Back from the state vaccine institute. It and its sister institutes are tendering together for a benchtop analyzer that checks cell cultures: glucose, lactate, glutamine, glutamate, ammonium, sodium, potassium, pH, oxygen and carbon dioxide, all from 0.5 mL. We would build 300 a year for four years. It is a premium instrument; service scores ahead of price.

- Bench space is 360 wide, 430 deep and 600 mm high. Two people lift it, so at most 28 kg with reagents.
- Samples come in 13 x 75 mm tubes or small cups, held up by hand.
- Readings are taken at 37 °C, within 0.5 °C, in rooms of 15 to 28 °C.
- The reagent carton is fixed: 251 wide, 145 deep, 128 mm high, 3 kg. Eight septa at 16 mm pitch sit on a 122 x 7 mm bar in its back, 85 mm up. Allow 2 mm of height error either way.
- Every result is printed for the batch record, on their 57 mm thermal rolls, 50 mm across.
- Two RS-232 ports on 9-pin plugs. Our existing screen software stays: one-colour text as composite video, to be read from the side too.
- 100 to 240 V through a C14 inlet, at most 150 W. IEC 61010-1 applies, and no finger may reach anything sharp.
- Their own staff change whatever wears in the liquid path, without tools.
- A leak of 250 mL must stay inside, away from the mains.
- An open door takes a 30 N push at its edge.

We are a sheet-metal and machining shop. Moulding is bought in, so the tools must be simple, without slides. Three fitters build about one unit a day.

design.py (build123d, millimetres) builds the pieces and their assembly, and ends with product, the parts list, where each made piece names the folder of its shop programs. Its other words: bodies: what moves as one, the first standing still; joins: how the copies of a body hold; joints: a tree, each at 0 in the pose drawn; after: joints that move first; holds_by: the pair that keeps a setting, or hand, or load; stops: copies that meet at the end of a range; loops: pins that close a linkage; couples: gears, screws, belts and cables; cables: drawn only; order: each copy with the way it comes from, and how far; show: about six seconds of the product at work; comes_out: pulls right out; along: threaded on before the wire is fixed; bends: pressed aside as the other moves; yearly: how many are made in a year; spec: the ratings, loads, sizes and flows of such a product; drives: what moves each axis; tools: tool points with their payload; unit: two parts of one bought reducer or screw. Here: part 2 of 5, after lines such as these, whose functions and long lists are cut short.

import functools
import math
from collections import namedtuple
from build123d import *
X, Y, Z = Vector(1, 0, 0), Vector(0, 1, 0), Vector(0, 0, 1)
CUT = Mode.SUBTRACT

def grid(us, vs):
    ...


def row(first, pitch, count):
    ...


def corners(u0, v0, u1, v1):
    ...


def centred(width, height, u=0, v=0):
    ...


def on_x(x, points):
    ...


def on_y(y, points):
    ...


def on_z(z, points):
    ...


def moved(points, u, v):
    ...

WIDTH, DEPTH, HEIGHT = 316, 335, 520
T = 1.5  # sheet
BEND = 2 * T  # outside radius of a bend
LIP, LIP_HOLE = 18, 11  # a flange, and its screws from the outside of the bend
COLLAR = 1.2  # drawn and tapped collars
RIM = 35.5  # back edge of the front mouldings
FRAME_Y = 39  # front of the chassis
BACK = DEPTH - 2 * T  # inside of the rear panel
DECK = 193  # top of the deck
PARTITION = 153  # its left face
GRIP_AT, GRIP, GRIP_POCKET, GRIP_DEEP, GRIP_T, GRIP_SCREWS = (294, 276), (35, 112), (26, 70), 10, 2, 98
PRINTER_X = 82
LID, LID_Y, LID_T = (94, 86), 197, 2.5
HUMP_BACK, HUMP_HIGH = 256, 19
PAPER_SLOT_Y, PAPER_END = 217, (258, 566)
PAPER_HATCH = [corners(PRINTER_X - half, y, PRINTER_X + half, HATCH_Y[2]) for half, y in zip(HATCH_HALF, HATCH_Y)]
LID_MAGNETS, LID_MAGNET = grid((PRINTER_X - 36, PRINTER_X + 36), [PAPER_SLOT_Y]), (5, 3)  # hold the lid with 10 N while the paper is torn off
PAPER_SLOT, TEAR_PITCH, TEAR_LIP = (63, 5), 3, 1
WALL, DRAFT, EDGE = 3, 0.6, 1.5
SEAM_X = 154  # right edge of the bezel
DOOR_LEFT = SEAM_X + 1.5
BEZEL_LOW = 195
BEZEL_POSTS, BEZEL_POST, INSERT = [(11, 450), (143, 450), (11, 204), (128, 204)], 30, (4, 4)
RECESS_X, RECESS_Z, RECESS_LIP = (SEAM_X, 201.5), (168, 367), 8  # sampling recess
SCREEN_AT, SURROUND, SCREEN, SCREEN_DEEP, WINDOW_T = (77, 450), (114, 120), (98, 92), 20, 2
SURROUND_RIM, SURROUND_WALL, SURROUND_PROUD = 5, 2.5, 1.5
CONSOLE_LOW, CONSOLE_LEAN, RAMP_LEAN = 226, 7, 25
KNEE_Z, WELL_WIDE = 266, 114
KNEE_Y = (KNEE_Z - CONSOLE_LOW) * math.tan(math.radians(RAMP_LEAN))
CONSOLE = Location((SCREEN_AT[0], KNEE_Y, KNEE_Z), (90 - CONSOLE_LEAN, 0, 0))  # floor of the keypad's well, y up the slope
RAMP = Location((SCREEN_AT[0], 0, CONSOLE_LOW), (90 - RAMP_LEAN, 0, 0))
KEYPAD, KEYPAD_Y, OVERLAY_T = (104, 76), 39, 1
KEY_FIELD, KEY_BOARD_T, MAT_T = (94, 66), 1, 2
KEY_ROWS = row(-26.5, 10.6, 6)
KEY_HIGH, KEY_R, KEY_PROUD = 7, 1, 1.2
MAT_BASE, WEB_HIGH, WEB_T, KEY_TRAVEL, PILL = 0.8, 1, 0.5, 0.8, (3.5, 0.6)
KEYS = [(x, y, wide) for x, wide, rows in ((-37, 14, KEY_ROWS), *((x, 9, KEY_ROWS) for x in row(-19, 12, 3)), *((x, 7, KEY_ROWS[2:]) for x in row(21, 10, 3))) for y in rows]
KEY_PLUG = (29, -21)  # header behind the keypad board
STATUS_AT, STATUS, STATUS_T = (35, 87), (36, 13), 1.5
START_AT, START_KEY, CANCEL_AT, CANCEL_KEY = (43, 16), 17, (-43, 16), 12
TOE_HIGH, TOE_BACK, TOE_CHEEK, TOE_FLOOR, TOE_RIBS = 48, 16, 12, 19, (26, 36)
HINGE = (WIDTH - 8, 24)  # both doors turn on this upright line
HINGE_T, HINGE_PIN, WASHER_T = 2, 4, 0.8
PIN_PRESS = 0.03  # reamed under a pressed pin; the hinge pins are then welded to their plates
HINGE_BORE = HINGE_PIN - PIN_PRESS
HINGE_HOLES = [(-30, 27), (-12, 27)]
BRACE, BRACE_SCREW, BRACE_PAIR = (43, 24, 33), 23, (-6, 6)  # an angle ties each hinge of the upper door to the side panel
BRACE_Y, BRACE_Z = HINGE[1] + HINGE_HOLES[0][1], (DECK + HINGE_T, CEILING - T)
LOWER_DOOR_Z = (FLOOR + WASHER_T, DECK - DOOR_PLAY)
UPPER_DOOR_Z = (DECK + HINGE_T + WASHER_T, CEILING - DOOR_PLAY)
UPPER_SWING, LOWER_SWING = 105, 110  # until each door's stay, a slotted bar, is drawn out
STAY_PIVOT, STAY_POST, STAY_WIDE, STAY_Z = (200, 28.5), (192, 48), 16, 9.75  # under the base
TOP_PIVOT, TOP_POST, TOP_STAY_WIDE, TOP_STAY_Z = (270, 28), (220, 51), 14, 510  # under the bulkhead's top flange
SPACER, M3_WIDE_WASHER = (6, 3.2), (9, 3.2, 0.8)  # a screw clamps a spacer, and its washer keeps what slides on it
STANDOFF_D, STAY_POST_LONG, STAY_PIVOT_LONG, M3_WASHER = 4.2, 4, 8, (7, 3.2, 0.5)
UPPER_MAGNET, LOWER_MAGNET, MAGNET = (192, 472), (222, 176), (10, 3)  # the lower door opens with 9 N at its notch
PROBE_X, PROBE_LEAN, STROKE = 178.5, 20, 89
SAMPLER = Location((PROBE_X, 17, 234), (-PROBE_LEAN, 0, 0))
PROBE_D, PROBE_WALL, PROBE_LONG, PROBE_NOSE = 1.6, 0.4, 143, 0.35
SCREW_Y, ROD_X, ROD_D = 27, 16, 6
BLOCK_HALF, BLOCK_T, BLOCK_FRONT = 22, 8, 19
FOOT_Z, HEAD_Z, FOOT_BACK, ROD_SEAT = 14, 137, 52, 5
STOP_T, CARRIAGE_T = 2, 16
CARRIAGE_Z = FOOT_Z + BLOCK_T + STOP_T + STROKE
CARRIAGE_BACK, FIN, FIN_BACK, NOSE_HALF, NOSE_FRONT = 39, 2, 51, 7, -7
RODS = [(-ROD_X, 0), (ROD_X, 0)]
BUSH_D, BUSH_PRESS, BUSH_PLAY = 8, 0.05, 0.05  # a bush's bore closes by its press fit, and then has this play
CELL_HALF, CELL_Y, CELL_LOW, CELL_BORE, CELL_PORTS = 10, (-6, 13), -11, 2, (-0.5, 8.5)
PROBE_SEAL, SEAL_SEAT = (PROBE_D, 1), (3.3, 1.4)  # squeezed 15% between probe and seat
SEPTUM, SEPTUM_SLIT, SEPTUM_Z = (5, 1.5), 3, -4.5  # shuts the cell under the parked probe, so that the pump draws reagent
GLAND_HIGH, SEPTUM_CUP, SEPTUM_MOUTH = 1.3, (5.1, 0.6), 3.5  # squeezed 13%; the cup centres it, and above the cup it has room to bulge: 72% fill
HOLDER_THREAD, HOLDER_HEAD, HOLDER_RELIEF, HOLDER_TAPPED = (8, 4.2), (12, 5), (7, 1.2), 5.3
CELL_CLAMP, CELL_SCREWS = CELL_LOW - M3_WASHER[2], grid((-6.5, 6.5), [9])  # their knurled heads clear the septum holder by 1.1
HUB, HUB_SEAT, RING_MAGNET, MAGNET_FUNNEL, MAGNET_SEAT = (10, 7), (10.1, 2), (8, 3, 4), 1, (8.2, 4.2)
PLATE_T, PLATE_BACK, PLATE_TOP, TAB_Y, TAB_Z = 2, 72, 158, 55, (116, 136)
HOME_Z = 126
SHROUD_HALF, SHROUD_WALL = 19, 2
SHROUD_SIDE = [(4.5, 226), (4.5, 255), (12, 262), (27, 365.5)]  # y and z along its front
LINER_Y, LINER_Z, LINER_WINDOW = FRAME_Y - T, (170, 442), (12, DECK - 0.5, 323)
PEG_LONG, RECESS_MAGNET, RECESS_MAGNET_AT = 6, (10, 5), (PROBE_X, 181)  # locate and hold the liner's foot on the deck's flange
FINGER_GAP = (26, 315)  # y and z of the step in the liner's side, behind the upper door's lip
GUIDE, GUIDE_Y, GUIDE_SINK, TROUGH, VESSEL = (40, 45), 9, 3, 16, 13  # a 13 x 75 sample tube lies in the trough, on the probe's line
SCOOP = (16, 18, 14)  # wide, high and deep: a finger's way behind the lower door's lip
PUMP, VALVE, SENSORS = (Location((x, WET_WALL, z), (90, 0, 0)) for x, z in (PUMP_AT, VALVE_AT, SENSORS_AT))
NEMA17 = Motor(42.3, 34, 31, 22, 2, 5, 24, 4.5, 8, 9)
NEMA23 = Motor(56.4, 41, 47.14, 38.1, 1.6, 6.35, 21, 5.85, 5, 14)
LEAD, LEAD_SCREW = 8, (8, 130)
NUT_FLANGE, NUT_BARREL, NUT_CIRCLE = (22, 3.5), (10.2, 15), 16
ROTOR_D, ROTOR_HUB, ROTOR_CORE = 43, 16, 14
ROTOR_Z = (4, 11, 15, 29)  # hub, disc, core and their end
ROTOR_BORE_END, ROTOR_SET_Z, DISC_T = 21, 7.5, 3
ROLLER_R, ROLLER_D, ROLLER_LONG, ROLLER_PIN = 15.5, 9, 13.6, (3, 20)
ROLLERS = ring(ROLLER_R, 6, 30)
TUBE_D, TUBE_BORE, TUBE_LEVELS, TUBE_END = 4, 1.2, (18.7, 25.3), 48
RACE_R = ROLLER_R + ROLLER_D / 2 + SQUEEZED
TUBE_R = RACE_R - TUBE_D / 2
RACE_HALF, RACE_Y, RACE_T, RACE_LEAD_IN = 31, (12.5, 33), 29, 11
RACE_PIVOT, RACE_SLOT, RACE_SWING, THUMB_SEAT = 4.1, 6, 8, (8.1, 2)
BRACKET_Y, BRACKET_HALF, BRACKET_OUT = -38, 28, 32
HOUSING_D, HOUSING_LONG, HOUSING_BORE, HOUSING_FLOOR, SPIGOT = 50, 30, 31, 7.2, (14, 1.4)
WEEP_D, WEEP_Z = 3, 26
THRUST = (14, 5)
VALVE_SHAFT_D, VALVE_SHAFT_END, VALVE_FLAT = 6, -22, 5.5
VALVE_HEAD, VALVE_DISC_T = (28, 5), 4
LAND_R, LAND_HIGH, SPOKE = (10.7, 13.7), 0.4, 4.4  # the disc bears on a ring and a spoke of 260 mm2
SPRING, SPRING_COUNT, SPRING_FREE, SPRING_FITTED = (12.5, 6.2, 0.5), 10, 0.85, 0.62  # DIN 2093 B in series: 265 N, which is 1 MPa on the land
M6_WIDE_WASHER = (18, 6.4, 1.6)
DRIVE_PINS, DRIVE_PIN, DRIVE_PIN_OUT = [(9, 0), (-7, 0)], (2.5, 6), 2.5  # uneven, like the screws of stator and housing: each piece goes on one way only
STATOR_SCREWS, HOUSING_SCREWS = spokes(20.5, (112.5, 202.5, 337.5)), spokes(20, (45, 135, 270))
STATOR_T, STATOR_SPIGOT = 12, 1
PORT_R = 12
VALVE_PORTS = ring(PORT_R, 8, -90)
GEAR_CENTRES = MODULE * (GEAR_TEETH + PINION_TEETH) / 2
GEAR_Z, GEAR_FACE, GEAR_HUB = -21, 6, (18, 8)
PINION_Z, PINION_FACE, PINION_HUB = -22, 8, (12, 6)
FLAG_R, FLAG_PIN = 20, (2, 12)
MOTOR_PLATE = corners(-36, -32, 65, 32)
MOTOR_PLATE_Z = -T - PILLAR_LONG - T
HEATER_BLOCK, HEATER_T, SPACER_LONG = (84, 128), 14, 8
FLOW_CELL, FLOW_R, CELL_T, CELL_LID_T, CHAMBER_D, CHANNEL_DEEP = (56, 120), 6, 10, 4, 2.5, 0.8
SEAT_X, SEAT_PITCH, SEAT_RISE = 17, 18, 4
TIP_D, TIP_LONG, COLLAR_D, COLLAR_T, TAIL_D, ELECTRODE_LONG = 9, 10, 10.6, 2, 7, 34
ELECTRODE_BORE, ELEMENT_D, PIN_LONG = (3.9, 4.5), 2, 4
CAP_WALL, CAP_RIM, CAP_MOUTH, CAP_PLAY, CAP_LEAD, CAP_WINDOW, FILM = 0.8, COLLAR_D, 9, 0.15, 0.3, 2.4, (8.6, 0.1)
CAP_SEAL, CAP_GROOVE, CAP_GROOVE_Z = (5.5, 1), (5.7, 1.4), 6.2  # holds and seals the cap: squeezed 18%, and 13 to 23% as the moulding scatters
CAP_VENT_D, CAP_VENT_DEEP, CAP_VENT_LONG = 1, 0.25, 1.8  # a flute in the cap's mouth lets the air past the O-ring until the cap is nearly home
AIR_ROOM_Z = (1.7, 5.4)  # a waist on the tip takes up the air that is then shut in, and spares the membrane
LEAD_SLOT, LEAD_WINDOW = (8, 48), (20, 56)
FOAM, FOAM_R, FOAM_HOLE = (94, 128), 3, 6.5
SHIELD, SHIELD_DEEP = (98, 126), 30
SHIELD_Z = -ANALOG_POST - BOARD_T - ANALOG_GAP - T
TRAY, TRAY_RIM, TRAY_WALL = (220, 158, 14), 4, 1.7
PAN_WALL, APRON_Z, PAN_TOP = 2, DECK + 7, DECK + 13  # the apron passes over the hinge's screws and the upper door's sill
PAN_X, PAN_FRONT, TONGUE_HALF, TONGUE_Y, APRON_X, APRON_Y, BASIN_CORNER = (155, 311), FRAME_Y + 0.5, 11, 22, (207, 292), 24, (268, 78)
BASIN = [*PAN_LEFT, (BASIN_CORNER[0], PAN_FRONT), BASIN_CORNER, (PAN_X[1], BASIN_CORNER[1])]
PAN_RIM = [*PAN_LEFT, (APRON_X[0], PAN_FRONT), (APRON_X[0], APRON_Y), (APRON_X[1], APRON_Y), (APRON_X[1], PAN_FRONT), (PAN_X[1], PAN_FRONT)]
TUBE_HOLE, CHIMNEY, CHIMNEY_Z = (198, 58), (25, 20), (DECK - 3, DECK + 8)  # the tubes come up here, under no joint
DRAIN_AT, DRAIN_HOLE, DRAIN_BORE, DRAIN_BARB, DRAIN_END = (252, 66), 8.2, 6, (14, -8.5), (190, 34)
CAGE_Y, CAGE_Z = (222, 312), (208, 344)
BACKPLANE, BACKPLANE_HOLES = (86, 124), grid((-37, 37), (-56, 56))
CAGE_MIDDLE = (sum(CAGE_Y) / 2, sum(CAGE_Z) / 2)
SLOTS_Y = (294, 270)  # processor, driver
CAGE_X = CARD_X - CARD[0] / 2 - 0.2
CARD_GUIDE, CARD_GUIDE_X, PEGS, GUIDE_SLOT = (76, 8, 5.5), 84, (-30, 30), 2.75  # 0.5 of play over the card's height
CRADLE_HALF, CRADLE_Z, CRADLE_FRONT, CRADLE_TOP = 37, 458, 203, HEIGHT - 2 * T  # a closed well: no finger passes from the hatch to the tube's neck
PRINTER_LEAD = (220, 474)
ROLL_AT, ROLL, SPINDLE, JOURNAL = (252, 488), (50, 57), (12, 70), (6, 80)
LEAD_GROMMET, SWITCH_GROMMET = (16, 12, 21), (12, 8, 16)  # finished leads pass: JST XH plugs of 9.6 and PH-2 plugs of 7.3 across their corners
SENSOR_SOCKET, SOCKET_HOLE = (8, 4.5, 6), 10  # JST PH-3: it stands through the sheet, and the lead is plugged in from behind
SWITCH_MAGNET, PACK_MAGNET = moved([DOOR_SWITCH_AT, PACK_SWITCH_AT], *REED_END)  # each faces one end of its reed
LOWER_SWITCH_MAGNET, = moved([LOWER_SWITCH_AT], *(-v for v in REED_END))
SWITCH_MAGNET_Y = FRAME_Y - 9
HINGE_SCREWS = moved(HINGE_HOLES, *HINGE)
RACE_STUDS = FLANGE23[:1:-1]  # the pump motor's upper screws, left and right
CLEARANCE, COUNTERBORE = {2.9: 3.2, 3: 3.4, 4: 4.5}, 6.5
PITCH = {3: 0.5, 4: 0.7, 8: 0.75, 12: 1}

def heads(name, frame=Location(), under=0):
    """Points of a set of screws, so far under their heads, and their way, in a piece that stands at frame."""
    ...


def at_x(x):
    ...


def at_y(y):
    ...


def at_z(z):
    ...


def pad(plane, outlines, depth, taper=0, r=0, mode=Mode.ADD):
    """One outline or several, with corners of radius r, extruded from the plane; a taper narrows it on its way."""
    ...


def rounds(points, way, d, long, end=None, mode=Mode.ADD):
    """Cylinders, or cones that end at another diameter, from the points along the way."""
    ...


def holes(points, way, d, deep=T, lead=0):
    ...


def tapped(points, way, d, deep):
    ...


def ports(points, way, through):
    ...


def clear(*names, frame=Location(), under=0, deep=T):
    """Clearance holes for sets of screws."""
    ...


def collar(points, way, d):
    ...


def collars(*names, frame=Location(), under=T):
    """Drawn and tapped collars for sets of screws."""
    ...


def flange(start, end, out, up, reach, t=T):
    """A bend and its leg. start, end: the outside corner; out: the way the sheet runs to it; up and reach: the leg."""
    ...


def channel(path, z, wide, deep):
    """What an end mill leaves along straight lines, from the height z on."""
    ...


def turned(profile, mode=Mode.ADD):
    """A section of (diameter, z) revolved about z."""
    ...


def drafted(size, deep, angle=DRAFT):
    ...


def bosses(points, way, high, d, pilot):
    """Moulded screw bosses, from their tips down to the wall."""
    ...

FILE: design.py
def make_card_cage():
    (front, back), (low, top) = CAGE_Y, CAGE_Z
    with BuildPart() as cage:
        pad(at_x(PARTITION - T), corners(front, low + BEND, back, top - BEND), T)
        for z, out, end in ((low, -Z, CARD_GUIDE_X - CARD_GUIDE[0] / 2), (top, Z, CAGE_X + BEND)):
            flange((PARTITION, front, z), (PARTITION, back, z), out, -X, PARTITION - end)
            holes(on_z(z, grid([CARD_GUIDE_X + p for p in PEGS], SLOTS_Y)), -out, 4)
            pad(at_z(z - T), corners(54, 232, 114, 257), 2 * T, mode=CUT)  # air
        flange((CAGE_X, front, top - T), (CAGE_X, back, top - T), -X, Z, LIP)
        collars("cage", "retainer")
        holes(on_x(PARTITION, moved(BACKPLANE_HOLES, *CAGE_MIDDLE)), -X, 4.2)
    return cage.part


def make_card_retainer():
    with BuildPart() as retainer:
        pad(at_x(CAGE_X - T), corners(CAGE_Y[0] + 14, CAGE_Z[1] - 16, CAGE_Y[1] - 2, CAGE_Z[1] + 16), T, r=3)
        clear("retainer")
    return retainer.part


def make_printer_cradle():
    left, right = PRINTER_X - CRADLE_HALF, PRINTER_X + CRADLE_HALF
    front, back, top = CRADLE_FRONT + BEND + 1, BACK - 2 * BEND, CRADLE_TOP
    with BuildPart() as cradle:
        pad(at_z(CRADLE_Z), corners(left + BEND, CRADLE_FRONT + BEND, right - BEND, BACK - BEND), T)
        for x, out in ((left, -X), (right, X)):
            flange((x, front, CRADLE_Z), (x, back, CRADLE_Z), out, Z, top - CRADLE_Z)
        flange((left + BEND, CRADLE_FRONT, CRADLE_Z), (right - BEND, CRADLE_FRONT, CRADLE_Z), -Y, Z, top - CRADLE_Z)
        flange((left + BEND, BACK, CRADLE_Z + T), (right - BEND, BACK, CRADLE_Z + T), Y, -Z, LIP)
        pad(at_x(left), corners(ROLL_AT[0] - 3.25, ROLL_AT[1] - JOURNAL[0] / 2, ROLL_AT[0] + 3.25, top), 2 * CRADLE_HALF, mode=CUT)
        holes(on_x(right, [PRINTER_LEAD]), -X, LEAD_GROMMET[0])
        clear("printer")
        collars("cradle")
    return cradle.part


def make_recess_liner():
    """With the sampler cover and the cup guide on it, it comes off to the front after one thumb screw, and leaves probe, septum and wash cell in the open."""
    left, right = RECESS_X[0] + 2, RECESS_X[1] - 0.8
    half, low, top = LINER_WINDOW
    with BuildPart() as liner:
        pad(at_y(FRAME_Y), corners(left, LINER_Z[0], right - BEND, LINER_Z[1]), T)
        flange((right, FRAME_Y, LINER_Z[0] + GUIDE[1] + 2), (right, FRAME_Y, RECESS_Z[1] - 1.5), X, -Y, FRAME_Y - RECESS_LIP - 1)
        pad(at_x(right - T), corners(0, FINGER_GAP[1], FINGER_GAP[0], RECESS_Z[1] + 5), T, r=3, mode=CUT)
        pad(at_y(FRAME_Y), corners(PROBE_X - half, low, PROBE_X + half, top), T, r=3, mode=CUT)
        clear("liner", "shroud")
        holes(*heads("cup guide", under=LINER_Y - GUIDE_Y - GUIDE_SINK), STANDOFF_D)
        holes(on_y(LINER_Y, [RECESS_MAGNET_AT]), Y, RECESS_MAGNET[0] + 3)
    return liner.part


def make_hinge_plate():
    with BuildPart() as plate:
        pad(at_z(0), [(-6, -6), (6, -6), (6, 5), (-4, 20), (-4, 34), (-37, 34), (-37, 20), (-6, 10)], HINGE_T, r=4)
        holes(on_z(0, HINGE_HOLES), Z, CLEARANCE[3], HINGE_T)
        holes([Vector()], Z, HINGE_BORE, HINGE_T)
    return plate.part


def brace_angle(threaded):
    """The origin is the middle of its outside corner."""
    long, wide, high = BRACE
    screws = on_z(0, moved(HINGE_SCREWS, 2 * T - WIDTH, -BRACE_Y))
    with BuildPart() as brace:
        pad(at_z(0), corners(-long, -wide / 2, -BEND, wide / 2), T)
        flange((0, -wide / 2, 0), (0, wide / 2, 0), X, Z, high)
        collar(on_x(0, grid(BRACE_PAIR, [BRACE_SCREW])), -X, 4)
        if threaded:
            collar(screws, Z, 3)
        else:
            holes(screws, Z, CLEARANCE[3])
    return brace.part


def make_hinge_brace():
    return brace_angle(threaded=True)


def make_deck_brace():
    return brace_angle(threaded=False)


def stay_reach(pivot, post, swing=0):
    """From a stay's pivot in its door to its post."""
    hinge = Vector(HINGE)
    return Vector(post) - hinge - (Vector(pivot) - hinge).rotate(Axis.Z, swing)


def slotted_stay(pivot, post, swing, wide, post_d):
    near, far, play = stay_reach(pivot, post).length - 2, stay_reach(pivot, post, swing).length, 0.3
    with BuildPart() as stay:
        with BuildSketch():
            SlotCenterPoint((far / 2, 0), (far, 0), wide)
            Circle(STANDOFF_D / 2, mode=CUT)
            SlotCenterPoint(((near + far - play / 2) / 2, 0), (near, 0), post_d + play, mode=CUT)
        extrude(amount=HINGE_T)
    return stay.part


def make_door_stay():
    return slotted_stay(STAY_PIVOT, STAY_POST, LOWER_SWING, STAY_WIDE, STANDOFF_D)


def make_top_stay():
    """It stops the upper door 11 degrees short of the side panel's edge."""
    return slotted_stay(TOP_PIVOT, TOP_POST, UPPER_SWING, TOP_STAY_WIDE, SPACER[0])


def make_sampler_plate():
    left, notch = -BLOCK_HALF - PLATE_T, TAB_Y - PLATE_T
    with BuildPart() as plate:
        pad(at_x(left), [(BLOCK_FRONT + 4, FOOT_Z - 2), (PLATE_BACK, FOOT_Z - 2), (PLATE_BACK, TAB_Z[0] - 4), (notch, TAB_Z[0] - 4), (notch, TAB_Z[1] + 4),
                         (PLATE_BACK, TAB_Z[1] + 4), (PLATE_BACK, PLATE_TOP), (12, PLATE_TOP), (12, TAB_Z[1] - 8)], PLATE_T)
        flange((left, TAB_Y + PLATE_T, TAB_Z[0]), (left, TAB_Y + PLATE_T, TAB_Z[1]), Y, X, 40, PLATE_T)
        clear("sampler", "foot block", "head block", frame=SAMPLER, deep=PLATE_T)
        holes(*heads("probe home", SAMPLER, 2), 4.2, PLATE_T)
        holes(on_y(TAB_Y, [(0, HOME_Z)]), Y, SOCKET_HOLE, PLATE_T)
    return plate.part


def make_tube_bracket():
    with BuildPart() as bracket:
        pad(at_z(0), corners(-BRACKET_HALF, BRACKET_Y - 19, BRACKET_HALF, BRACKET_Y - BEND), T)
        flange((-BRACKET_HALF, BRACKET_Y, 0), (BRACKET_HALF, BRACKET_Y, 0), Y, Z, BRACKET_OUT)
        with BuildSketch(at_y(BRACKET_Y)):
            with Locations(*grid((-TUBE_R - 5, TUBE_R + 5), TUBE_LEVELS)):
                SlotCenterToCenter(10, TUBE_D)
        extrude(amount=T, mode=CUT)
        clear("tube bracket", frame=PUMP)
    return bracket.part


def make_motor_plate():
    with BuildPart() as plate:
        pad(at_z(MOTOR_PLATE_Z), MOTOR_PLATE, T, r=4)
        holes(on_z(MOTOR_PLATE_Z, [(GEAR_CENTRES, 0)]), Z, NEMA17.pilot + 0.2)  # NEMA 17 pilot
        holes(on_z(MOTOR_PLATE_Z, [(-FLAG_R, 0)]), Z, SOCKET_HOLE)
        clear("motor plate", "valve motor", frame=VALVE)
        holes(*heads("valve home", VALVE, 2), 4.2)
    return plate.part


def make_analog_shield():
    back, u, v = SHIELD_Z, SHIELD[0] / 2, SHIELD[1] / 2
    with BuildPart() as shield:
        pad(at_z(back), centred(SHIELD[0] - 2 * BEND, SHIELD[1] - 2 * BEND), T)
        for s in (-1, 1):
            flange((s * u, BEND + 1 - v, back), (s * u, v - BEND - 1, back), X * s, Z, SHIELD_DEEP)
            flange((BEND + 1 - u, s * v, back), (u - BEND - 1, s * v, back), Y * s, Z, SHIELD_DEEP)
        pad(at_x(-u), corners(-45, back + 14, 36, back + SHIELD_DEEP), T, mode=CUT)  # way out for the board's cables
        clear("shield", frame=SENSORS)
    return shield.part


def make_keypad_overlay():
    with BuildPart() as overlay:
        pad(at_z(0), centred(*KEYPAD), OVERLAY_T, r=3)
        pad(at_z(0), [centred(wide + 0.6, KEY_HIGH + 0.6, x, y) for x, y, wide in KEYS], OVERLAY_T, r=1.3, mode=CUT)
    return overlay.part


def make_screen_window():
    with BuildPart() as window:
        pad(at_z(0), centred(SCREEN[0] + 8, SCREEN[1] + 8), WINDOW_T, r=6)
    return window.part


def make_status_window():
    with BuildPart() as window:
        pad(at_z(0), centred(*STATUS), STATUS_T, r=2)
    return window.part


def make_insulation():
    with BuildPart() as foam:
        pad(at_z(0), centred(*FOAM), SPACER_LONG, r=FOAM_R)
        pad(at_z(0), centred(*LEAD_WINDOW, 0, SEAT_RISE), SPACER_LONG, r=FOAM_R, mode=CUT)
        holes(*heads("heater block", SENSORS, T), FOAM_HOLE, SPACER_LONG)
    return foam.part


# ---------------------------------------------------------------- mouldings
def console_side(back=0):
    """What the console's slope takes from the bezel, seen from the side; back moves it into the wall."""
    top = RECESS_Z[1] + back
    depth = (top - CONSOLE_LOW) * math.tan(math.radians(CONSOLE_LEAN))
    return [(back, CONSOLE_LOW), (back + depth, top - 0.5), (-1, top), (-1, CONSOLE_LOW)]


def well(back=0):
    """The keypad's well and the ramp under it."""
    top = RECESS_Z[1] + back
    depth = KNEE_Y + (top - KNEE_Z) * math.tan(math.radians(CONSOLE_LEAN))
    with BuildPart() as room:
        pad(at_x(0), [(back, CONSOLE_LOW - back / 4), (back + KNEE_Y, KNEE_Z - back / 4), (back + depth, top - 1.5), (-1, top - 0.7), (-1, CONSOLE_LOW - back / 4)], SEAM_X)
        pad(at_y(-2), corners(SCREEN_AT[0] - WELL_WIDE / 2 - back, CONSOLE_LOW - 10, SCREEN_AT[0] + WELL_WIDE / 2 + back, top + 10), -RIM - 8, 1.5, mode=Mode.INTERSECT)
    return room.part


def inset(outline, by):
    """A counter-clockwise outline with square corners, moved inward."""
    sign = lambda v: (v > 0) - (v < 0)
    around = zip(outline[-1:] + outline[:-1], outline, outline[1:] + outline[:1])
    return [(b[0] - by * sign(c[1] - a[1]), b[1] + by * sign(c[0] - a[0])) for a, b, c in around]


def hollow(outline):
    """The room inside a front moulding, rounded at its floor."""
    with BuildPart() as room:
        pad(at_y(RIM), inset(outline, WALL), RIM - WALL, DRAFT, EDGE)
        fillet(room.faces().sort_by(Axis.Y)[0].edges(), WALL / 4)
    return room.part


BEZEL_OUTLINE = corners(0, BEZEL_LOW, SEAM_X, HEIGHT)
KEYPAD_PLACE = CONSOLE * Location((0, KEYPAD_Y, 0))
KEY_POCKET = KEY_BOARD_T + MAT_T
LAMP_AT, LAMP_BACK = (CONSOLE * Location(STATUS_AT)).position, 4.7


@functools.cache
def bezel_outside():
    with BuildPart() as outside:
        pad(at_y(RIM), BEZEL_OUTLINE, RIM, DRAFT, EDGE)
        fillet(outside.faces().sort_by(Axis.Y)[0].edges(), EDGE / 2)
        pad(at_x(-1), console_side(), SEAM_X + 2, mode=CUT)
        add(well(), mode=CUT)
        pad(Plane(KEYPAD_PLACE), centred(KEY_FIELD[0] + 1.4, KEY_FIELD[1] + 1.4), -KEY_POCKET, 10, mode=CUT)
    return outside.part


def make_bezel():
    with BuildPart() as room:
        add(hollow(BEZEL_OUTLINE))
        pad(at_x(-1), console_side(WALL), SEAM_X + 2, mode=CUT)
        add(well(WALL), mode=CUT)
        pad(Plane(KEYPAD_PLACE).offset(-2), centred(KEY_FIELD[0] + 8, KEY_FIELD[1] + 8), 2 - KEY_POCKET - WALL, 20, mode=CUT)
    with BuildPart() as bezel:
        add(bezel_outside())
        add(room.part, mode=CUT)
        opening = [s - 2 * SURROUND_RIM + 2 * SURROUND_WALL + 0.6 for s in SURROUND]
        pad(at_y(WALL), centred(*opening, *SCREEN_AT), WALL, 2, 4, CUT)
        plug = (KEYPAD_PLACE * Location(KEY_PLUG)).position
        pad(at_y(RIM), centred(30, 13, plug.X, plug.Z), RIM - plug.Y + 2, 1, 2, CUT)
        tails = [(RAMP * Location(at)).position for at in (START_AT, CANCEL_AT)]
        rounds([p + Y * 8 for p in tails], -Y, 5.4, 12, 5, CUT)  # the keys' leads
        rounds([LAMP_AT + Y * 5], -Y, 5.2, 7, 5.06, CUT)  # status lamp
        bosses(*heads("bezel", under=T + BEZEL_POST), FRAME_Y - BEZEL_POST - WALL, 7.6, INSERT[0])
    return bezel.part


@functools.cache
def surround_outside():
    mouth = [s - 2 * SURROUND_RIM for s in SURROUND]
    with BuildPart() as outside:
        pad(at_z(0), centred(*SURROUND), SURROUND_PROUD, 5, 4)
        for z, size in ((0, mouth), (-SCREEN_DEEP, SCREEN)):
            with BuildSketch(at_z(z)):
                RectangleRounded(size[0] + 2 * SURROUND_WALL, size[1] + 2 * SURROUND_WALL, 2 + SURROUND_WALL)
        loft()
    return outside.part


def make_screen_surround():
    with BuildPart() as surround:
        add(surround_outside())
        for z, size in ((SURROUND_PROUD, [s - 2 * SURROUND_RIM + 0.5 for s in SURROUND]), (-SCREEN_DEEP, SCREEN)):
            with BuildSketch(at_z(z)):
                RectangleRounded(*size, 2)
        loft(mode=CUT)
    return surround.part


UPPER_OUTLINE = [(DOOR_LEFT, RECESS_Z[1]), (RECESS_X[1], RECESS_Z[1]), (RECESS_X[1], UPPER_DOOR_Z[0]), (WIDTH, UPPER_DOOR_Z[0]), (WIDTH, UPPER_DOOR_Z[1]), (DOOR_LEFT, UPPER_DOOR_Z[1])]
LOWER_OUTLINE = [(0, LOWER_DOOR_Z[0]), (WIDTH, LOWER_DOOR_Z[0]), (WIDTH, LOWER_DOOR_Z[1]), (RECESS_X[1], LOWER_DOOR_Z[1]), (RECESS_X[1], RECESS_Z[0]),
                 (RECESS_X[0], RECESS_Z[0]), (RECESS_X[0], LOWER_DOOR_Z[1]), (0, LOWER_DOOR_Z[1])]
PIVOT_D, STAY_BORE, STAY_SEAT = HINGE_PIN + 0.2, STANDOFF_D + 0.2, STAY_Z + STAY_PIVOT_LONG - 0.35
TOP_STAY_BORE = SPACER[0] + 0.2


def magnet_boss(at, face=FRAME_Y):
    """A hollow post that holds a magnet with its face at this y."""
    tip = on_y(face - 0.5, [at])
    rounds(tip, -Y, MAGNET[0] + 3.6, face - WALL, drafted(MAGNET[0] + 3.6, WALL - face))
    rounds(tip, -Y, MAGNET[0] - 1, face - WALL - 0.5, drafted(MAGNET[0] - 1, face - WALL), CUT)
    holes(tip, -Y, MAGNET[0] + 0.1, MAGNET[1] - 0.5)


@functools.cache
def upper_door_outside():
    with BuildPart() as outside:
        pad(at_y(RIM), UPPER_OUTLINE, RIM, DRAFT, EDGE)
        fillet(outside.faces().sort_by(Axis.Y)[0].edges(), EDGE / 2)
    return outside.part


def make_upper_door(drilled=True):
    with BuildPart() as door:
        add(upper_door_outside())
        add(hollow(UPPER_OUTLINE), mode=CUT)
        pad(at_y(RIM), corners(RECESS_X[1] - WALL, UPPER_DOOR_Z[0] + 5, RECESS_X[1] + 2 * WALL, RECESS_Z[1] - 3), RIM - RECESS_LIP, 3, mode=CUT)  # the fingers pull here
        magnet_boss(UPPER_MAGNET)
        magnet_boss(SWITCH_MAGNET, SWITCH_MAGNET_Y)
        if drilled:
            holes(on_z(UPPER_DOOR_Z[0], [HINGE]), Z, PIVOT_D, UPPER_DOOR_Z[1] - UPPER_DOOR_Z[0])
            holes(on_z(UPPER_DOOR_Z[1], [TOP_PIVOT]), -Z, TOP_STAY_BORE, 2 * WALL)
    return door.part


def toe_side(back=0):
    low = LOWER_DOOR_Z[0] - 1
    slope = TOE_BACK / (TOE_HIGH - LOWER_DOOR_Z[0])
    return [(-1, low), (back + slope * (TOE_HIGH - low), low), (back, TOE_HIGH), (-1, TOE_HIGH)]


TOE_RECESS = corners(TOE_CHEEK, LOWER_DOOR_Z[0] + WALL, WIDTH - TOE_CHEEK - 2, TOE_HIGH - 1)


@functools.cache
def lower_door_outside():
    with BuildPart() as outside:
        pad(at_y(RIM), LOWER_OUTLINE, RIM, DRAFT, EDGE)
        fillet(outside.faces().sort_by(Axis.Y)[0].edges(), EDGE / 2)
        pad(at_x(-1), toe_side(), WIDTH + 2, mode=CUT)
        levels = [TOE_RECESS[0][1], *(z + s * 0.8 for z in TOE_RIBS for s in (-1, 1)), TOE_RECESS[2][1]]
        pad(at_y(0), [corners(TOE_RECESS[0][0], a, TOE_RECESS[1][0], b) for a, b in zip(levels[::2], levels[1::2])], -TOE_FLOOR, 1, mode=CUT)
    return outside.part


def make_lower_door(drilled=True):
    with BuildPart() as room:
        add(hollow(LOWER_OUTLINE))
        pad(at_x(-1), toe_side(WALL + 0.3), WIDTH + 2, mode=CUT)
        pad(at_y(0), inset(TOE_RECESS, -WALL), -TOE_FLOOR - WALL, 1, mode=CUT)
    with BuildPart() as door:
        add(lower_door_outside())
        add(room.part, mode=CUT)
        pad(at_y(RIM), corners(RECESS_X[0] - 2 * WALL, RECESS_Z[0] - 2 * WALL, RECESS_X[1] + 2 * WALL, LOWER_DOOR_Z[1] + 3), RIM - RECESS_LIP, 3, mode=CUT)
        magnet_boss(LOWER_MAGNET)
        magnet_boss(LOWER_SWITCH_MAGNET, SWITCH_MAGNET_Y)
        pad(at_y(RIM), corners(STAY_PIVOT[0] - 8, LOWER_DOOR_Z[0] + 1.5, STAY_PIVOT[0] + 8, STAY_SEAT), RIM - TOE_FLOOR - 2, -DRAFT)  # bears the stay's pivot
        if drilled:
            holes(on_z(LOWER_DOOR_Z[0], [STAY_PIVOT]), Z, STAY_BORE, 2 * WALL)
            holes(on_z(LOWER_DOOR_Z[0], [HINGE]), Z, PIVOT_D, LOWER_DOOR_Z[1] - LOWER_DOOR_Z[0])
    return door.part


def shroud_body(wall):
    low, top = SHROUD_SIDE[0][1], SHROUD_SIDE[-1][1]
    with BuildPart() as body:
        pad(at_y(LINER_Y), inset(corners(PROBE_X - SHROUD_HALF, low, PROBE_X + SHROUD_HALF, top), wall), LINER_Y, DRAFT, 3 - wall)
        front = [(y + wall, z - wall / 3) for y, z in SHROUD_SIDE]
        pad(at_x(SEAM_X), [(-1, low - 1), (front[0][0], low - 1), *front[1:], (front[-1][0], top + 1), (-1, top + 1)], 50, mode=CUT)
    return body.part


def make_sampler_cover():
    low = SHROUD_SIDE[0][1]
    with BuildPart() as cover:
        add(shroud_body(0))
        add(shroud_body(SHROUD_WALL), mode=CUT)
        pad(at_y(LINER_Y), corners(PROBE_X - CELL_HALF - 1.5, low - 2, PROBE_X + CELL_HALF + 1.5, low + 5), LINER_Y - 7, 1, mode=CUT)  # the probe comes out here
        bosses(*heads("shroud", under=T), 13.5, 5.6, 2.3)
    return cover.part


def lid_body(wall):
    with BuildPart() as body:
        hump = corners(PRINTER_X - LID[0] / 2 + 2, LID_Y + 2, PRINTER_X + LID[0] / 2 - 2, HUMP_BACK)
        pad(at_z(HEIGHT), inset(hump, wall), HUMP_HIGH - wall, 4, 5 - wall)
        top, front = HEIGHT + HUMP_HIGH, LID_Y + 1.4 * wall
        pad(at_x(0), [(front - 1, top - 13), (front + 13, top + 1), (front - 1, top + 1)], SEAM_X, mode=CUT)
    return body.part


@functools.cache
def lid_outside():
    with BuildPart() as outside:
        pad(at_z(HEIGHT), centred(*LID, PRINTER_X, LID_Y + LID[1] / 2), LID_T, 4, 4)
        add(lid_body(0))
    return outside.part


def make_printer_lid():
    (left, front), _, (right, back), _ = PAPER_HATCH[1]
    under, edge, bevel = HEIGHT + HUMP_HIGH - LID_T, PAPER_SLOT_Y - PAPER_SLOT[1] / 2, LID_T - TEAR_LIP
    tips, post = on_z(HEIGHT, LID_MAGNETS), LID_MAGNET[0] + 2.5
    notches = row(PRINTER_X - ROLL[1] / 2, TEAR_PITCH, ROLL[1] // TEAR_PITCH + 1)
    with BuildPart() as lid:
        add(lid_outside())
        add(lid_body(LID_T), mode=CUT)
        pad(at_z(under), centred(*PAPER_SLOT, PRINTER_X, PAPER_SLOT_Y), LID_T, 2, 1, CUT)  # the paper's way out
        pad(at_x(PRINTER_X - ROLL[1] / 2 - 2), [(edge - bevel, under), (edge + 1, under), (edge + 1, under + bevel + 1)], ROLL[1] + 4, mode=CUT)  # its front edge is bevelled and toothed
        pad(at_z(under), [[(x, edge - 1), (x + 1.4, edge + 0.2), (x - 1.4, edge + 0.2)] for x in notches], LID_T, mode=CUT)
        rounds(tips, Z, post, under - HEIGHT + 1, drafted(post, HEIGHT - under - 1))
        rounds(tips, Z, LID_MAGNET[0] - 0.5, under - HEIGHT, drafted(LID_MAGNET[0] - 0.5, under - HEIGHT), CUT)
        holes(tips, Z, LID_MAGNET[0] + 0.1, LID_MAGNET[1])
        pad(at_z(HEIGHT), [corners(x, front + 0.3, x + 1.8, back - 0.3) for x in (left + 0.3, right - 2.1)], -4, 1)  # locate it in the hatch
    return lid.part


def grip_outside():
    with BuildPart() as outside:
        pad(at_z(0), centred(GRIP_POCKET[0] + 4, GRIP_POCKET[1] + 4), -GRIP_DEEP, 3, 5)
    return outside.part


def make_side_grip():
    """z points out of the cabinet, y up."""
    with BuildPart() as grip:
        pad(at_z(0), centred(*GRIP), GRIP_T, 5, 12)
        add(grip_outside())
        pad(at_z(GRIP_T), centred(*GRIP_POCKET), -GRIP_DEEP, 3, 3, CUT)
        holes(on_z(0, grid([0], (-GRIP_SCREWS / 2, GRIP_SCREWS / 2))), Z, CLEARANCE[3], GRIP_T)
    return grip.part


KEY_MIDDLES = [key[:2] for key in KEYS]


def key_outlines(more):
    return [centred(wide + 2 * more, KEY_HIGH + 2 * more, x, y) for x, y, wide in KEYS]


def key_domes(more):
    """They stand on the board, wider than the keys by more, and slope in at the top."""
    with BuildPart() as domes:
        pad(at_z(0), key_outlines(more), MAT_BASE + WEB_HIGH, r=KEY_R + more)
        chamfer(domes.edges().group_by(Axis.Z)[-1], WEB_HIGH)
    return domes.part


def make_key_mat():
    """Each key stands on a web of 45 degrees, which gives way under a finger and lets its carbon pill down on the board."""
    foot = MAT_BASE + WEB_HIGH
    with BuildPart() as mat:
        pad(at_z(0), centred(*KEY_FIELD), MAT_T, r=2)
        pad(at_z(MAT_BASE), key_outlines(WEB_HIGH), MAT_T - MAT_BASE, r=KEY_R + WEB_HIGH, mode=CUT)  # the overlay lies on the ribs between
        add(key_domes(WEB_HIGH))
        pad(at_z(foot), key_outlines(0), MAT_T + OVERLAY_T + KEY_PROUD - foot, 3, KEY_R)
        add(key_domes(WEB_HIGH - WEB_T * math.sqrt(2)), mode=CUT)
        pad(at_z(0), [corners(KEYS[0][0], y - 0.5, max(x for x, v in KEY_MIDDLES if v == y), y + 0.5) for y in KEY_ROWS], 0.2, mode=CUT)  # air passes from key to key
        rounds(on_z(KEY_TRAVEL, KEY_MIDDLES), Z, PILL[0] + 1.5, foot - KEY_TRAVEL)
        holes(on_z(KEY_TRAVEL, KEY_MIDDLES), Z, *PILL)
    return mat.part


CAP_BORE, CAP_FLOOR, NUT_Z = TIP_D - 2 * CAP_WALL, FILM[1] + CAP_WALL, TIP_LONG + COLLAR_T

def electrode_bore(z):
    return ELECTRODE_BORE[0] + (ELECTRODE_BORE[1] - ELECTRODE_BORE[0]) * (z - CAP_FLOOR) / (ELECTRODE_LONG - CAP_FLOOR)


def tip_d(d, z):
    """A tip narrows from its collar to its face."""
    return drafted(d, TIP_LONG - z)


def electrode_section(tip, face):
    """z = 0 is the floor of its seat, and z runs out to the front."""
    return [(tip_d(tip, face), face), (tip, TIP_LONG), (COLLAR_D, TIP_LONG), (COLLAR_D, NUT_Z), (TAIL_D, NUT_Z), (drafted(TAIL_D, ELECTRODE_LONG - NUT_Z), ELECTRODE_LONG),
            (ELECTRODE_BORE[1], ELECTRODE_LONG), (ELECTRODE_BORE[0], CAP_FLOOR)]


def make_ion_electrode():
    with BuildPart() as body:
        turned([*electrode_section(TIP_D, 0), (ELEMENT_D + 0.05, CAP_FLOOR), (ELEMENT_D + 0.05, 0)])
    return body.part


def make_membrane_electrode(grooved=True):
    with BuildPart() as body:
        turned(electrode_section(CAP_BORE - CAP_PLAY, CAP_FLOOR))
        if grooved:
            turned(corners(CAP_GROOVE[0], CAP_GROOVE_Z, TIP_D, CAP_GROOVE_Z + CAP_GROOVE[1]), CUT)
            turned(corners(CAP_GROOVE[0], AIR_ROOM_Z[0], TIP_D, AIR_ROOM_Z[1]), CUT)
    return body.part


def make_membrane_cap():
    """Its membrane is heat-sealed across its face; it is pushed on over the electrode's O-ring, and pulled off by the rim."""
    rim, lead = CAP_MOUTH - CAP_WALL, CAP_MOUTH - 2 * CAP_LEAD
    with BuildPart() as cap:
        turned([(CAP_WINDOW, FILM[1]), (tip_d(TIP_D, FILM[1]), FILM[1]), (tip_d(TIP_D, rim), rim), (CAP_RIM, rim), (CAP_RIM, CAP_MOUTH),
                (CAP_BORE + 2 * CAP_LEAD, CAP_MOUTH), (tip_d(CAP_BORE, lead), lead), (tip_d(CAP_BORE, CAP_FLOOR), CAP_FLOOR), (CAP_WINDOW, CAP_FLOOR)])
        rounds(on_z(CAP_MOUTH, [(0, (CAP_BORE - CAP_VENT_D) / 2 + CAP_VENT_DEEP)]), -Z, CAP_VENT_D, CAP_VENT_LONG, drafted(CAP_VENT_D, CAP_VENT_LONG), CUT)
    return cap.part


def pan_outside():
    with BuildPart() as outside:
        pad(at_z(DECK), BASIN, PAN_TOP - DECK, r=EDGE)
        pad(at_z(APRON_Z), PAN_RIM, PAN_TOP - APRON_Z, r=EDGE)
        rounds(on_z(CHIMNEY_Z[0], [TUBE_HOLE]), Z, CHIMNEY[0], DECK - CHIMNEY_Z[0])
    return outside.part


def make_leak_pan():
    """Bonded to the deck and along the bulkhead. Its tongue reaches under the wash cell, its apron under the selector's barbs and the electrodes; all of it drains to the drip tray."""
    with BuildPart() as pan:
        add(pan_outside())
        pad(at_z(DECK + PAN_WALL), inset(BASIN, PAN_WALL), PAN_TOP - DECK, r=EDGE, mode=CUT)
        pad(at_z(APRON_Z + PAN_WALL), inset(PAN_RIM, PAN_WALL), PAN_TOP - APRON_Z, r=EDGE, mode=CUT)
        rounds(on_z(DECK, [TUBE_HOLE]), Z, CHIMNEY[0], CHIMNEY_Z[1] - DECK)
        holes(on_z(CHIMNEY_Z[0], [TUBE_HOLE]), Z, CHIMNEY[1], CHIMNEY_Z[1] - CHIMNEY_Z[0])
        holes(on_z(DECK, [DRAIN_AT]), Z, DRAIN_BORE, PAN_WALL)
    return pan.part


def tray_room(wall=0):
    """The inside of the drip tray, grown by wall; z = 0 is its underside."""
    with BuildPart() as room:
        pad(at_z(TRAY[2] - TRAY_WALL * bool(wall)), centred(TRAY[0] - 2 * TRAY_RIM + 2 * wall, TRAY[1] - 2 * TRAY_RIM + 2 * wall), TRAY_WALL - TRAY[2], 6, 12 + wall)
        fillet(room.faces().sort_by(Axis.Z)[0].edges(), 3 + wall)
    return room.part


def make_drip_tray():
    with BuildPart() as tray:
        add(tray_room(TRAY_WALL))
        pad(at_z(TRAY[2]), centred(*TRAY[:2]), -TRAY_WALL)
        add(tray_room(), mode=CUT)
    return tray.part


# ---------------------------------------------------------------- sampler
INSIDE_R = 4.5  # inside corners, over the radius of an 8 mm cutter
FOOT_OUTLINE = [(-CELL_HALF, CELL_Y[0], 2), (CELL_HALF, CELL_Y[0], 2), (CELL_HALF, BLOCK_FRONT + 2, INSIDE_R), (BLOCK_HALF, BLOCK_FRONT + 2, 2), (BLOCK_HALF, FOOT_BACK, 2),
                (-BLOCK_HALF, FOOT_BACK, 2), (-BLOCK_HALF, BLOCK_FRONT + 2, 2), (-CELL_HALF, BLOCK_FRONT + 2, INSIDE_R)]
CARRIAGE_SIDE = [(NOSE_HALF, NOSE_FRONT, 4), (NOSE_HALF, BLOCK_FRONT, INSIDE_R), (BLOCK_HALF - 0.5, BLOCK_FRONT, 3), (BLOCK_HALF - 0.5, CARRIAGE_BACK, 3), (FIN / 2, CARRIAGE_BACK, INSIDE_R), (FIN / 2, FIN_BACK, 0)]
CARRIAGE_OUTLINE = CARRIAGE_SIDE + [(-x, y, r) for x, y, r in CARRIAGE_SIDE[::-1]]
ROD_AT = moved(RODS, 0, SCREW_Y)
ROD_BORE = ROD_D + 0.02
LEAD_IN, RELIEF, FUNNELS = 0.4, 0.7, (1.5, 0.5)  # relief: drilled on under a reamer
SCREW_HOLE, PILOT_BORE, NUT_HOLE, PROBE_HOLE = LEAD_SCREW[0] + 1, NEMA17.pilot + 0.05, NUT_BARREL[0] + 0.2, RING_MAGNET[1] + 0.5
GLAND_D = HOLDER_THREAD[0] - PITCH[8]
THREAD_DEEP = {"foot block": 7, "head block": 7, "lead nut": 8, "valve housing": 8, "stator": 9, "electrode block": 8, "heater block": 7.5, "cut-out": 6}


def rounded(outline, r):
    return [(u, v, r) for u, v in outline]


HEAD_OUTLINE = rounded(centred(2 * BLOCK_HALF, 43, 0, SCREW_Y), 3)
CELL_OUTLINE = rounded(corners(-CELL_HALF, CELL_Y[0], CELL_HALF, CELL_Y[1]), 1)


def block(outline, low, high, mode=Mode.ADD):
    """A milled blank from corners (x, y, radius)."""
    with BuildSketch(at_z(low)) as sketch:
        Polygon(*[corner[:2] for corner in outline], align=None)
        for x, y, r in outline:
            if r:
                fillet(sketch.vertices().sort_by_distance((x, y, 0))[0], r)
    extrude(sketch.sketch, amount=high - low, mode=mode)


def make_foot_block():
    top = FOOT_Z + BLOCK_T
    with BuildPart() as foot:
        block(FOOT_OUTLINE, FOOT_Z, top)
        holes(on_z(top, ROD_AT), -Z, ROD_BORE, ROD_SEAT, LEAD_IN)
        holes(on_z(top, ROD_AT), -Z, ROD_D - 0.2, ROD_SEAT + RELIEF)
        holes(on_z(top, [(0, SCREW_Y)]), -Z, SCREW_HOLE, BLOCK_T, LEAD_IN)
        holes(on_z(top, [(0, 0)]), -Z, CELL_BORE, BLOCK_T, FUNNELS[0])  # funnel for the probe
        holes(*heads("wash cell", SAMPLER, FOOT_Z - CELL_CLAMP), 3, BLOCK_T)
        tapped(*heads("foot block", SAMPLER, PLATE_T), 3, THREAD_DEEP["foot block"])
    return foot.part


def make_head_block():
    top = HEAD_Z + BLOCK_T
    with BuildPart() as head:
        block(HEAD_OUTLINE, HEAD_Z, top)
        holes(on_z(top, ROD_AT), -Z, ROD_BORE, BLOCK_T, LEAD_IN)
        rounds(on_z(HEAD_Z, ROD_AT), Z, ROD_BORE + 2 * LEAD_IN, LEAD_IN, ROD_BORE, CUT)
        holes(on_z(top, [(0, SCREW_Y)]), -Z, PILOT_BORE, BLOCK_T, LEAD_IN)  # NEMA 17 pilot
        clear("probe motor", frame=SAMPLER, deep=BLOCK_T)
        tapped(*heads("head block", SAMPLER, PLATE_T), 3, THREAD_DEEP["head block"])
    return head.part


def make_carriage():
    top = CARRIAGE_Z + CARRIAGE_T
    with BuildPart() as carriage:
        block(CARRIAGE_OUTLINE, CARRIAGE_Z, top)
        holes(on_z(top, ROD_AT), -Z, BUSH_D, CARRIAGE_T, LEAD_IN)
        holes(on_z(top, [(0, SCREW_Y)]), -Z, NUT_HOLE, CARRIAGE_T, LEAD_IN)
        tapped(*heads("lead nut", SAMPLER, NUT_FLANGE[1]), 3, THREAD_DEEP["lead nut"])
        holes(on_z(top, [(0, 0)]), -Z, PROBE_HOLE, CARRIAGE_T)
        holes(on_z(top, [(0, 0)]), -Z, *HUB_SEAT, LEAD_IN)
        holes(on_z(top - HUB_SEAT[1], [(0, 0)]), -Z, *MAGNET_SEAT)
    return carriage.part


def make_wash_cell():
    with BuildPart() as cell:
        block(CELL_OUTLINE, CELL_LOW, FOOT_Z)
        holes([Z * CELL_LOW], Z, GLAND_D, SEPTUM_Z - CELL_LOW)
        holes([Z * CELL_LOW], Z, HOLDER_THREAD[0], HOLDER_TAPPED)
        holes([Z * SEPTUM_Z], Z, CELL_BORE, FOOT_Z - CELL_LOW, FUNNELS[1])
        holes(on_z(FOOT_Z, [(0, 0)]), -Z, *SEAL_SEAT)
        clear("wash cell", frame=SAMPLER, deep=FOOT_Z - CELL_CLAMP)
        ports(on_y(CELL_Y[1], grid([0], CELL_PORTS)), -Y, CELL_Y[1])
    return cell.part


def chamfered(d, low, high, c=0.5):
    return [(d - 2 * c, low), (d, low + c), (d, high - c), (d - 2 * c, high)]


HUB_SECTION, HUB_BORE, HUB_Z = chamfered(HUB[0], 0, HUB[1], 0.3), PROBE_D + 0.05, CARRIAGE_Z + CARRIAGE_T - HUB_SEAT[1]


def bored(section, d):
    return [(d, section[0][1]), *section, (d, section[-1][1])]


def make_probe_hub():
    """A magnet holds it down with 9 N, against 2 to 4 N of drag in seal and septum. If the tip meets a cup or a finger it lifts off, before the probe buckles at 13 N or more,
    and the carriage picks it up on its way back."""
    with BuildPart() as hub:
        turned(bored(HUB_SECTION, HUB_BORE))
    return hub.part


HOLDER_LONG = SEPTUM_Z - GLAND_HIGH + SEPTUM_CUP[1] - CELL_LOW
HOLDER_SECTION = [*chamfered(HOLDER_HEAD[0], -HOLDER_HEAD[1], 0), (HOLDER_RELIEF[0], 0), HOLDER_RELIEF, (HOLDER_THREAD[0], HOLDER_RELIEF[1]), HOLDER_THREAD,
                  (HOLDER_RELIEF[0], HOLDER_THREAD[1] + 0.5), *chamfered(HOLDER_RELIEF[0], 0, HOLDER_LONG, 0.2)[2:]]


def make_septum_holder():
    """Knurled, and turned by hand until its head meets the wash cell. The septum comes out in its cup; the cell and its tubes stay."""
    with BuildPart() as holder:
        turned(bored(HOLDER_SECTION, SEPTUM_MOUTH))
        holes([Z * HOLDER_LONG], -Z, *SEPTUM_CUP)
    return holder.part


def sleeve(outer, inner, long):
    with BuildPart() as tube:
        turned(bored([(outer, 0), (outer, long)], inner))
    return tube.part


def make_probe():
    """Its tip is rounded and polished, to part the septum's slit without cutting it. With the liner off and the carriage run down, it is drawn up and out to the front."""
    with BuildPart() as probe:
        add(sleeve(PROBE_D, PROBE_D - 2 * PROBE_WALL, PROBE_LONG))
        fillet(probe.edges().group_by(Axis.Z)[0].sort_by(SortBy.RADIUS)[-1], PROBE_NOSE)
    return probe.part


GUIDE_OUTLINE = rounded(centred(*GUIDE), 2)
GUIDE_T = LINER_Y - GUIDE_Y
GUIDE_PLACE = Location((PROBE_X, LINER_Y, LINER_Z[0] + GUIDE[1] / 2), (90, 0, 0))
TROUGH_AXIS = Plane(GUIDE_PLACE.inverse() * SAMPLER * Location((0, (VESSEL - TROUGH) / 2, 0)))
SCOOP_PATH = moved([(0, -SCOOP[0]), (0, SCOOP[1] - SCOOP[0] / 2)], 0, -GUIDE[1] / 2)
TONGUE_ROOM, TONGUE_DEEP = rounded(corners(-LINER_WINDOW[0], LINER_WINDOW[1] - GUIDE_PLACE.position.Z, LINER_WINDOW[0], GUIDE[1] / 2 + 4), 3.5), LINER_Y - TONGUE_Y + 0.5
GUIDE_MAGNET, GUIDE_MAGNET_SEAT = (0, RECESS_MAGNET_AT[1] - GUIDE_PLACE.position.Z), (RECESS_MAGNET[0] - 0.1, RECESS_MAGNET[1] - T)


def make_cup_guide():
    """The trough leans with the probe. A tube lies in it and on the lower door's lip; a short cup is sampled at a shorter stroke."""
    with BuildPart() as guide:
        block(GUIDE_OUTLINE, 0, GUIDE_T)
        holes([TROUGH_AXIS.origin], -TROUGH_AXIS.z_dir, TROUGH, STROKE)
        channel(SCOOP_PATH, GUIDE_T, SCOOP[0], -SCOOP[2])
        block(TONGUE_ROOM, 0, TONGUE_DEEP, CUT)  # for the leak pan
        holes(on_z(0, [GUIDE_MAGNET]), Z, *GUIDE_MAGNET_SEAT, LEAD_IN)  # reamed for the pressed magnet
        holes(on_z(0, [GUIDE_MAGNET]), Z, GUIDE_MAGNET_SEAT[0] - 0.2, GUIDE_MAGNET_SEAT[1] + RELIEF)
        clear("cup guide", frame=GUIDE_PLACE, deep=GUIDE_T)
        holes(heads("cup guide", GUIDE_PLACE)[0], Z, COUNTERBORE, GUIDE_SINK)
    return guide.part


# ---------------------------------------------------------------- pump
ROTOR_SECTION = [(ROTOR_HUB - 1, ROTOR_Z[0]), (ROTOR_HUB, ROTOR_Z[0] + 0.5), (ROTOR_HUB, ROTOR_Z[1]), *chamfered(ROTOR_D, ROTOR_Z[1], ROTOR_Z[2]),
                 (ROTOR_CORE, ROTOR_Z[2]), (ROTOR_CORE, ROTOR_Z[3] - 0.5), (ROTOR_CORE - 1, ROTOR_Z[3])]
ROTOR_BORE = NEMA23.shaft + 0.02
ROLLER_BORE, ROLLER_PIN_BORE, ROLLER_PIN_SLIP = (ROLLER_PIN[0] + fit for fit in (0.06, -PIN_PRESS, 0.1))
DISC_SECTION, ROLLER_SECTION = chamfered(ROTOR_D, 0, DISC_T), chamfered(ROLLER_D, 0, ROLLER_LONG, 0.3)


def make_pump_rotor():
    with BuildPart() as rotor:
        turned(bored(ROTOR_SECTION, 4))
        holes(on_z(ROTOR_Z[0], [(0, 0)]), Z, ROTOR_BORE, ROTOR_BORE_END - ROTOR_Z[0], LEAD_IN)
        holes(on_z(ROTOR_BORE_END, [(0, 0)]), Z, NEMA23.shaft - 0.2, RELIEF)
        holes(on_z(ROTOR_Z[1], ROLLERS), Z, ROLLER_PIN_BORE, ROTOR_Z[2] - ROTOR_Z[1])
        holes(on_z(ROTOR_SET_Z, [(0, 0)]), Y, 3, ROTOR_HUB)
    return rotor.part


def make_pump_disc():
    with BuildPart() as disc:
        turned(bored(DISC_SECTION, CLEARANCE[4]))
        holes(on_z(0, ROLLERS), Z, ROLLER_PIN_SLIP, DISC_T)
    return disc.part


def make_pump_roller():
    with BuildPart() as roller:
        turned(bored(ROLLER_SECTION, ROLLER_BORE))
    return roller.part


RACE_SLOT_END = (RACE_STUDS[1][0] - 1.5, RACE_Y[0] - RACE_SLOT)
RACE_RELIEF = (RACE_SLOT, COLLAR + 0.3)


def race_outline():
    with BuildSketch() as outline:
        Polygon(*corners(-RACE_HALF, RACE_Y[0], RACE_HALF, RACE_Y[1]), align=None)
        fillet(outline.vertices(), 3)
        Circle(RACE_R, mode=CUT)
        fillet(outline.vertices().sort_by_distance((0, 0, 0))[:2], RACE_LEAD_IN)
    return outline.sketch


def make_pump_race():
    """Its track spans 90 degrees, so one roller or two always shut each tube. It swings down on the left stud, and the right nut's collar locks it there."""
    with BuildPart() as race:
        extrude(race_outline(), amount=RACE_T)
        holes(on_z(0, RACE_STUDS[:1]), Z, RACE_PIVOT, RACE_T)
        holes(on_z(0, RACE_STUDS[:1]), Z, *RACE_RELIEF)
        channel([RACE_STUDS[1], RACE_SLOT_END], 0, RACE_SLOT, RACE_T)
        holes(on_z(RACE_T, RACE_STUDS), -Z, *THUMB_SEAT, LEAD_IN)
    return race.part


# ---------------------------------------------------------------- selector valve
HOUSING_SECTION = [(SPIGOT[0] - 0.8, -SPIGOT[1]), (SPIGOT[0], 0.4 - SPIGOT[1]), (SPIGOT[0], 0), *chamfered(HOUSING_D, 0, HOUSING_LONG)]
SPRING_Z = HOUSING_FLOOR + M6_WIDE_WASHER[2]
THRUST_Z = SPRING_Z + SPRING_COUNT * SPRING_FITTED
HEAD_LOW = THRUST_Z + THRUST[1]
VALVE_DISC_Z = HEAD_LOW + VALVE_HEAD[1]
SHAFT_FIT = VALVE_SHAFT_D - 0.02
SHAFT_SECTION = [(SHAFT_FIT - 1, VALVE_SHAFT_END), (SHAFT_FIT, VALVE_SHAFT_END + 0.5), (SHAFT_FIT, HEAD_LOW), *chamfered(VALVE_HEAD[0], HEAD_LOW, HEAD_LOW + VALVE_HEAD[1])]
VALVE_DISC_SECTION = [*chamfered(HOUSING_BORE - 0.3, 0, VALVE_DISC_T - LAND_HIGH, 0.3), (2 * (LAND_R[1] + LAND_HIGH), VALVE_DISC_T - LAND_HIGH), (2 * LAND_R[1], VALVE_DISC_T)]
VALVE_GROOVE, GROOVE_PATH = 1.5, [(0, 0), (0, -PORT_R)]
DRIVE_PIN_BORE, DISC_HOLE, FLAG_BORE, PINION_BORE = DRIVE_PIN[0] - 0.02, (DRIVE_PIN[0] + 0.1, DRIVE_PIN_OUT + 0.3), FLAG_PIN[0] - 0.05, NEMA17.shaft + 0.02
STATOR_SECTION = [(HOUSING_BORE - 0.7, HOUSING_LONG - STATOR_SPIGOT), (HOUSING_BORE - 0.1, HOUSING_LONG - STATOR_SPIGOT + 0.3), (HOUSING_BORE - 0.1, HOUSING_LONG), *chamfered(HOUSING_D, HOUSING_LONG, HOUSING_LONG + STATOR_T)]
VALVE_FLAT_END = GEAR_Z + GEAR_FACE + GEAR_HUB[1]
GEAR_SET_Z, PINION_SET_Z = GEAR_FACE + GEAR_HUB[1] / 2, PINION_FACE + PINION_HUB[1] / 2


def make_valve_housing():
    with BuildPart() as housing:
        turned(bored(HOUSING_SECTION, BUSH_D))
        holes(on_z(HOUSING_LONG, [(0, 0)]), -Z, HOUSING_BORE, HOUSING_LONG - HOUSING_FLOOR, 0.5)
        tapped(*heads("valve housing", VALVE, T), 3, THREAD_DEEP["valve housing"])
        tapped(on_z(HOUSING_LONG, STATOR_SCREWS), -Z, 3, THREAD_DEEP["stator"])
        holes([Z * WEEP_Z], -Y, WEEP_D, HOUSING_D)  # what weeps from the disc drains out below, clear of springs and bearing
    return housing.part


def make_valve_shaft():
    with BuildPart() as shaft:
        turned(bored(SHAFT_SECTION, 0))
        holes(on_z(VALVE_DISC_Z, DRIVE_PINS), -Z, DRIVE_PIN_BORE, VALVE_HEAD[1])
        pad(at_z(VALVE_SHAFT_END), corners(-3, VALVE_FLAT - VALVE_SHAFT_D / 2, 3, 4), VALVE_FLAT_END - VALVE_SHAFT_END, mode=CUT)
    return shaft.part


def land_relief():
    """Inside the ring, but for the spoke round the groove."""
    with BuildSketch() as relief:
        Circle(LAND_R[0])
        SlotCenterPoint((0, -PORT_R), (0, 0), SPOKE, mode=CUT)
        fillet(relief.vertices().filter_by_position(Axis.Y, -PORT_R, -SPOKE), 3)
    return relief.sketch


def make_valve_disc():
    """Its land and the stator's face are lapped."""
    with BuildPart() as disc:
        turned(bored(VALVE_DISC_SECTION, 0))
        holes(on_z(0, DRIVE_PINS), Z, *DISC_HOLE)
        extrude(at_z(VALVE_DISC_T) * land_relief(), amount=LAND_HIGH, dir=-Z, mode=CUT)
        channel(GROOVE_PATH, VALVE_DISC_T, VALVE_GROOVE, -CHANNEL_DEEP)  # joins the common port to one of the eight
    return disc.part


def make_valve_stator():
    with BuildPart() as stator:
        turned(bored(STATOR_SECTION, 0))
        ports(on_z(HOUSING_LONG + STATOR_T, [(0, 0), *VALVE_PORTS]), -Z, STATOR_T + STATOR_SPIGOT)
        holes(on_z(HOUSING_LONG, STATOR_SCREWS), Z, CLEARANCE[3], STATOR_T)
    return stator.part


def make_valve_spring():
    """At its free height, about its middle."""
    (outer, inner, t), half = SPRING, SPRING_FREE / 2
    with BuildPart() as spring:
        turned([(outer, -half), (outer, t - half), (inner, half), (inner, half - t)])
    return spring.part
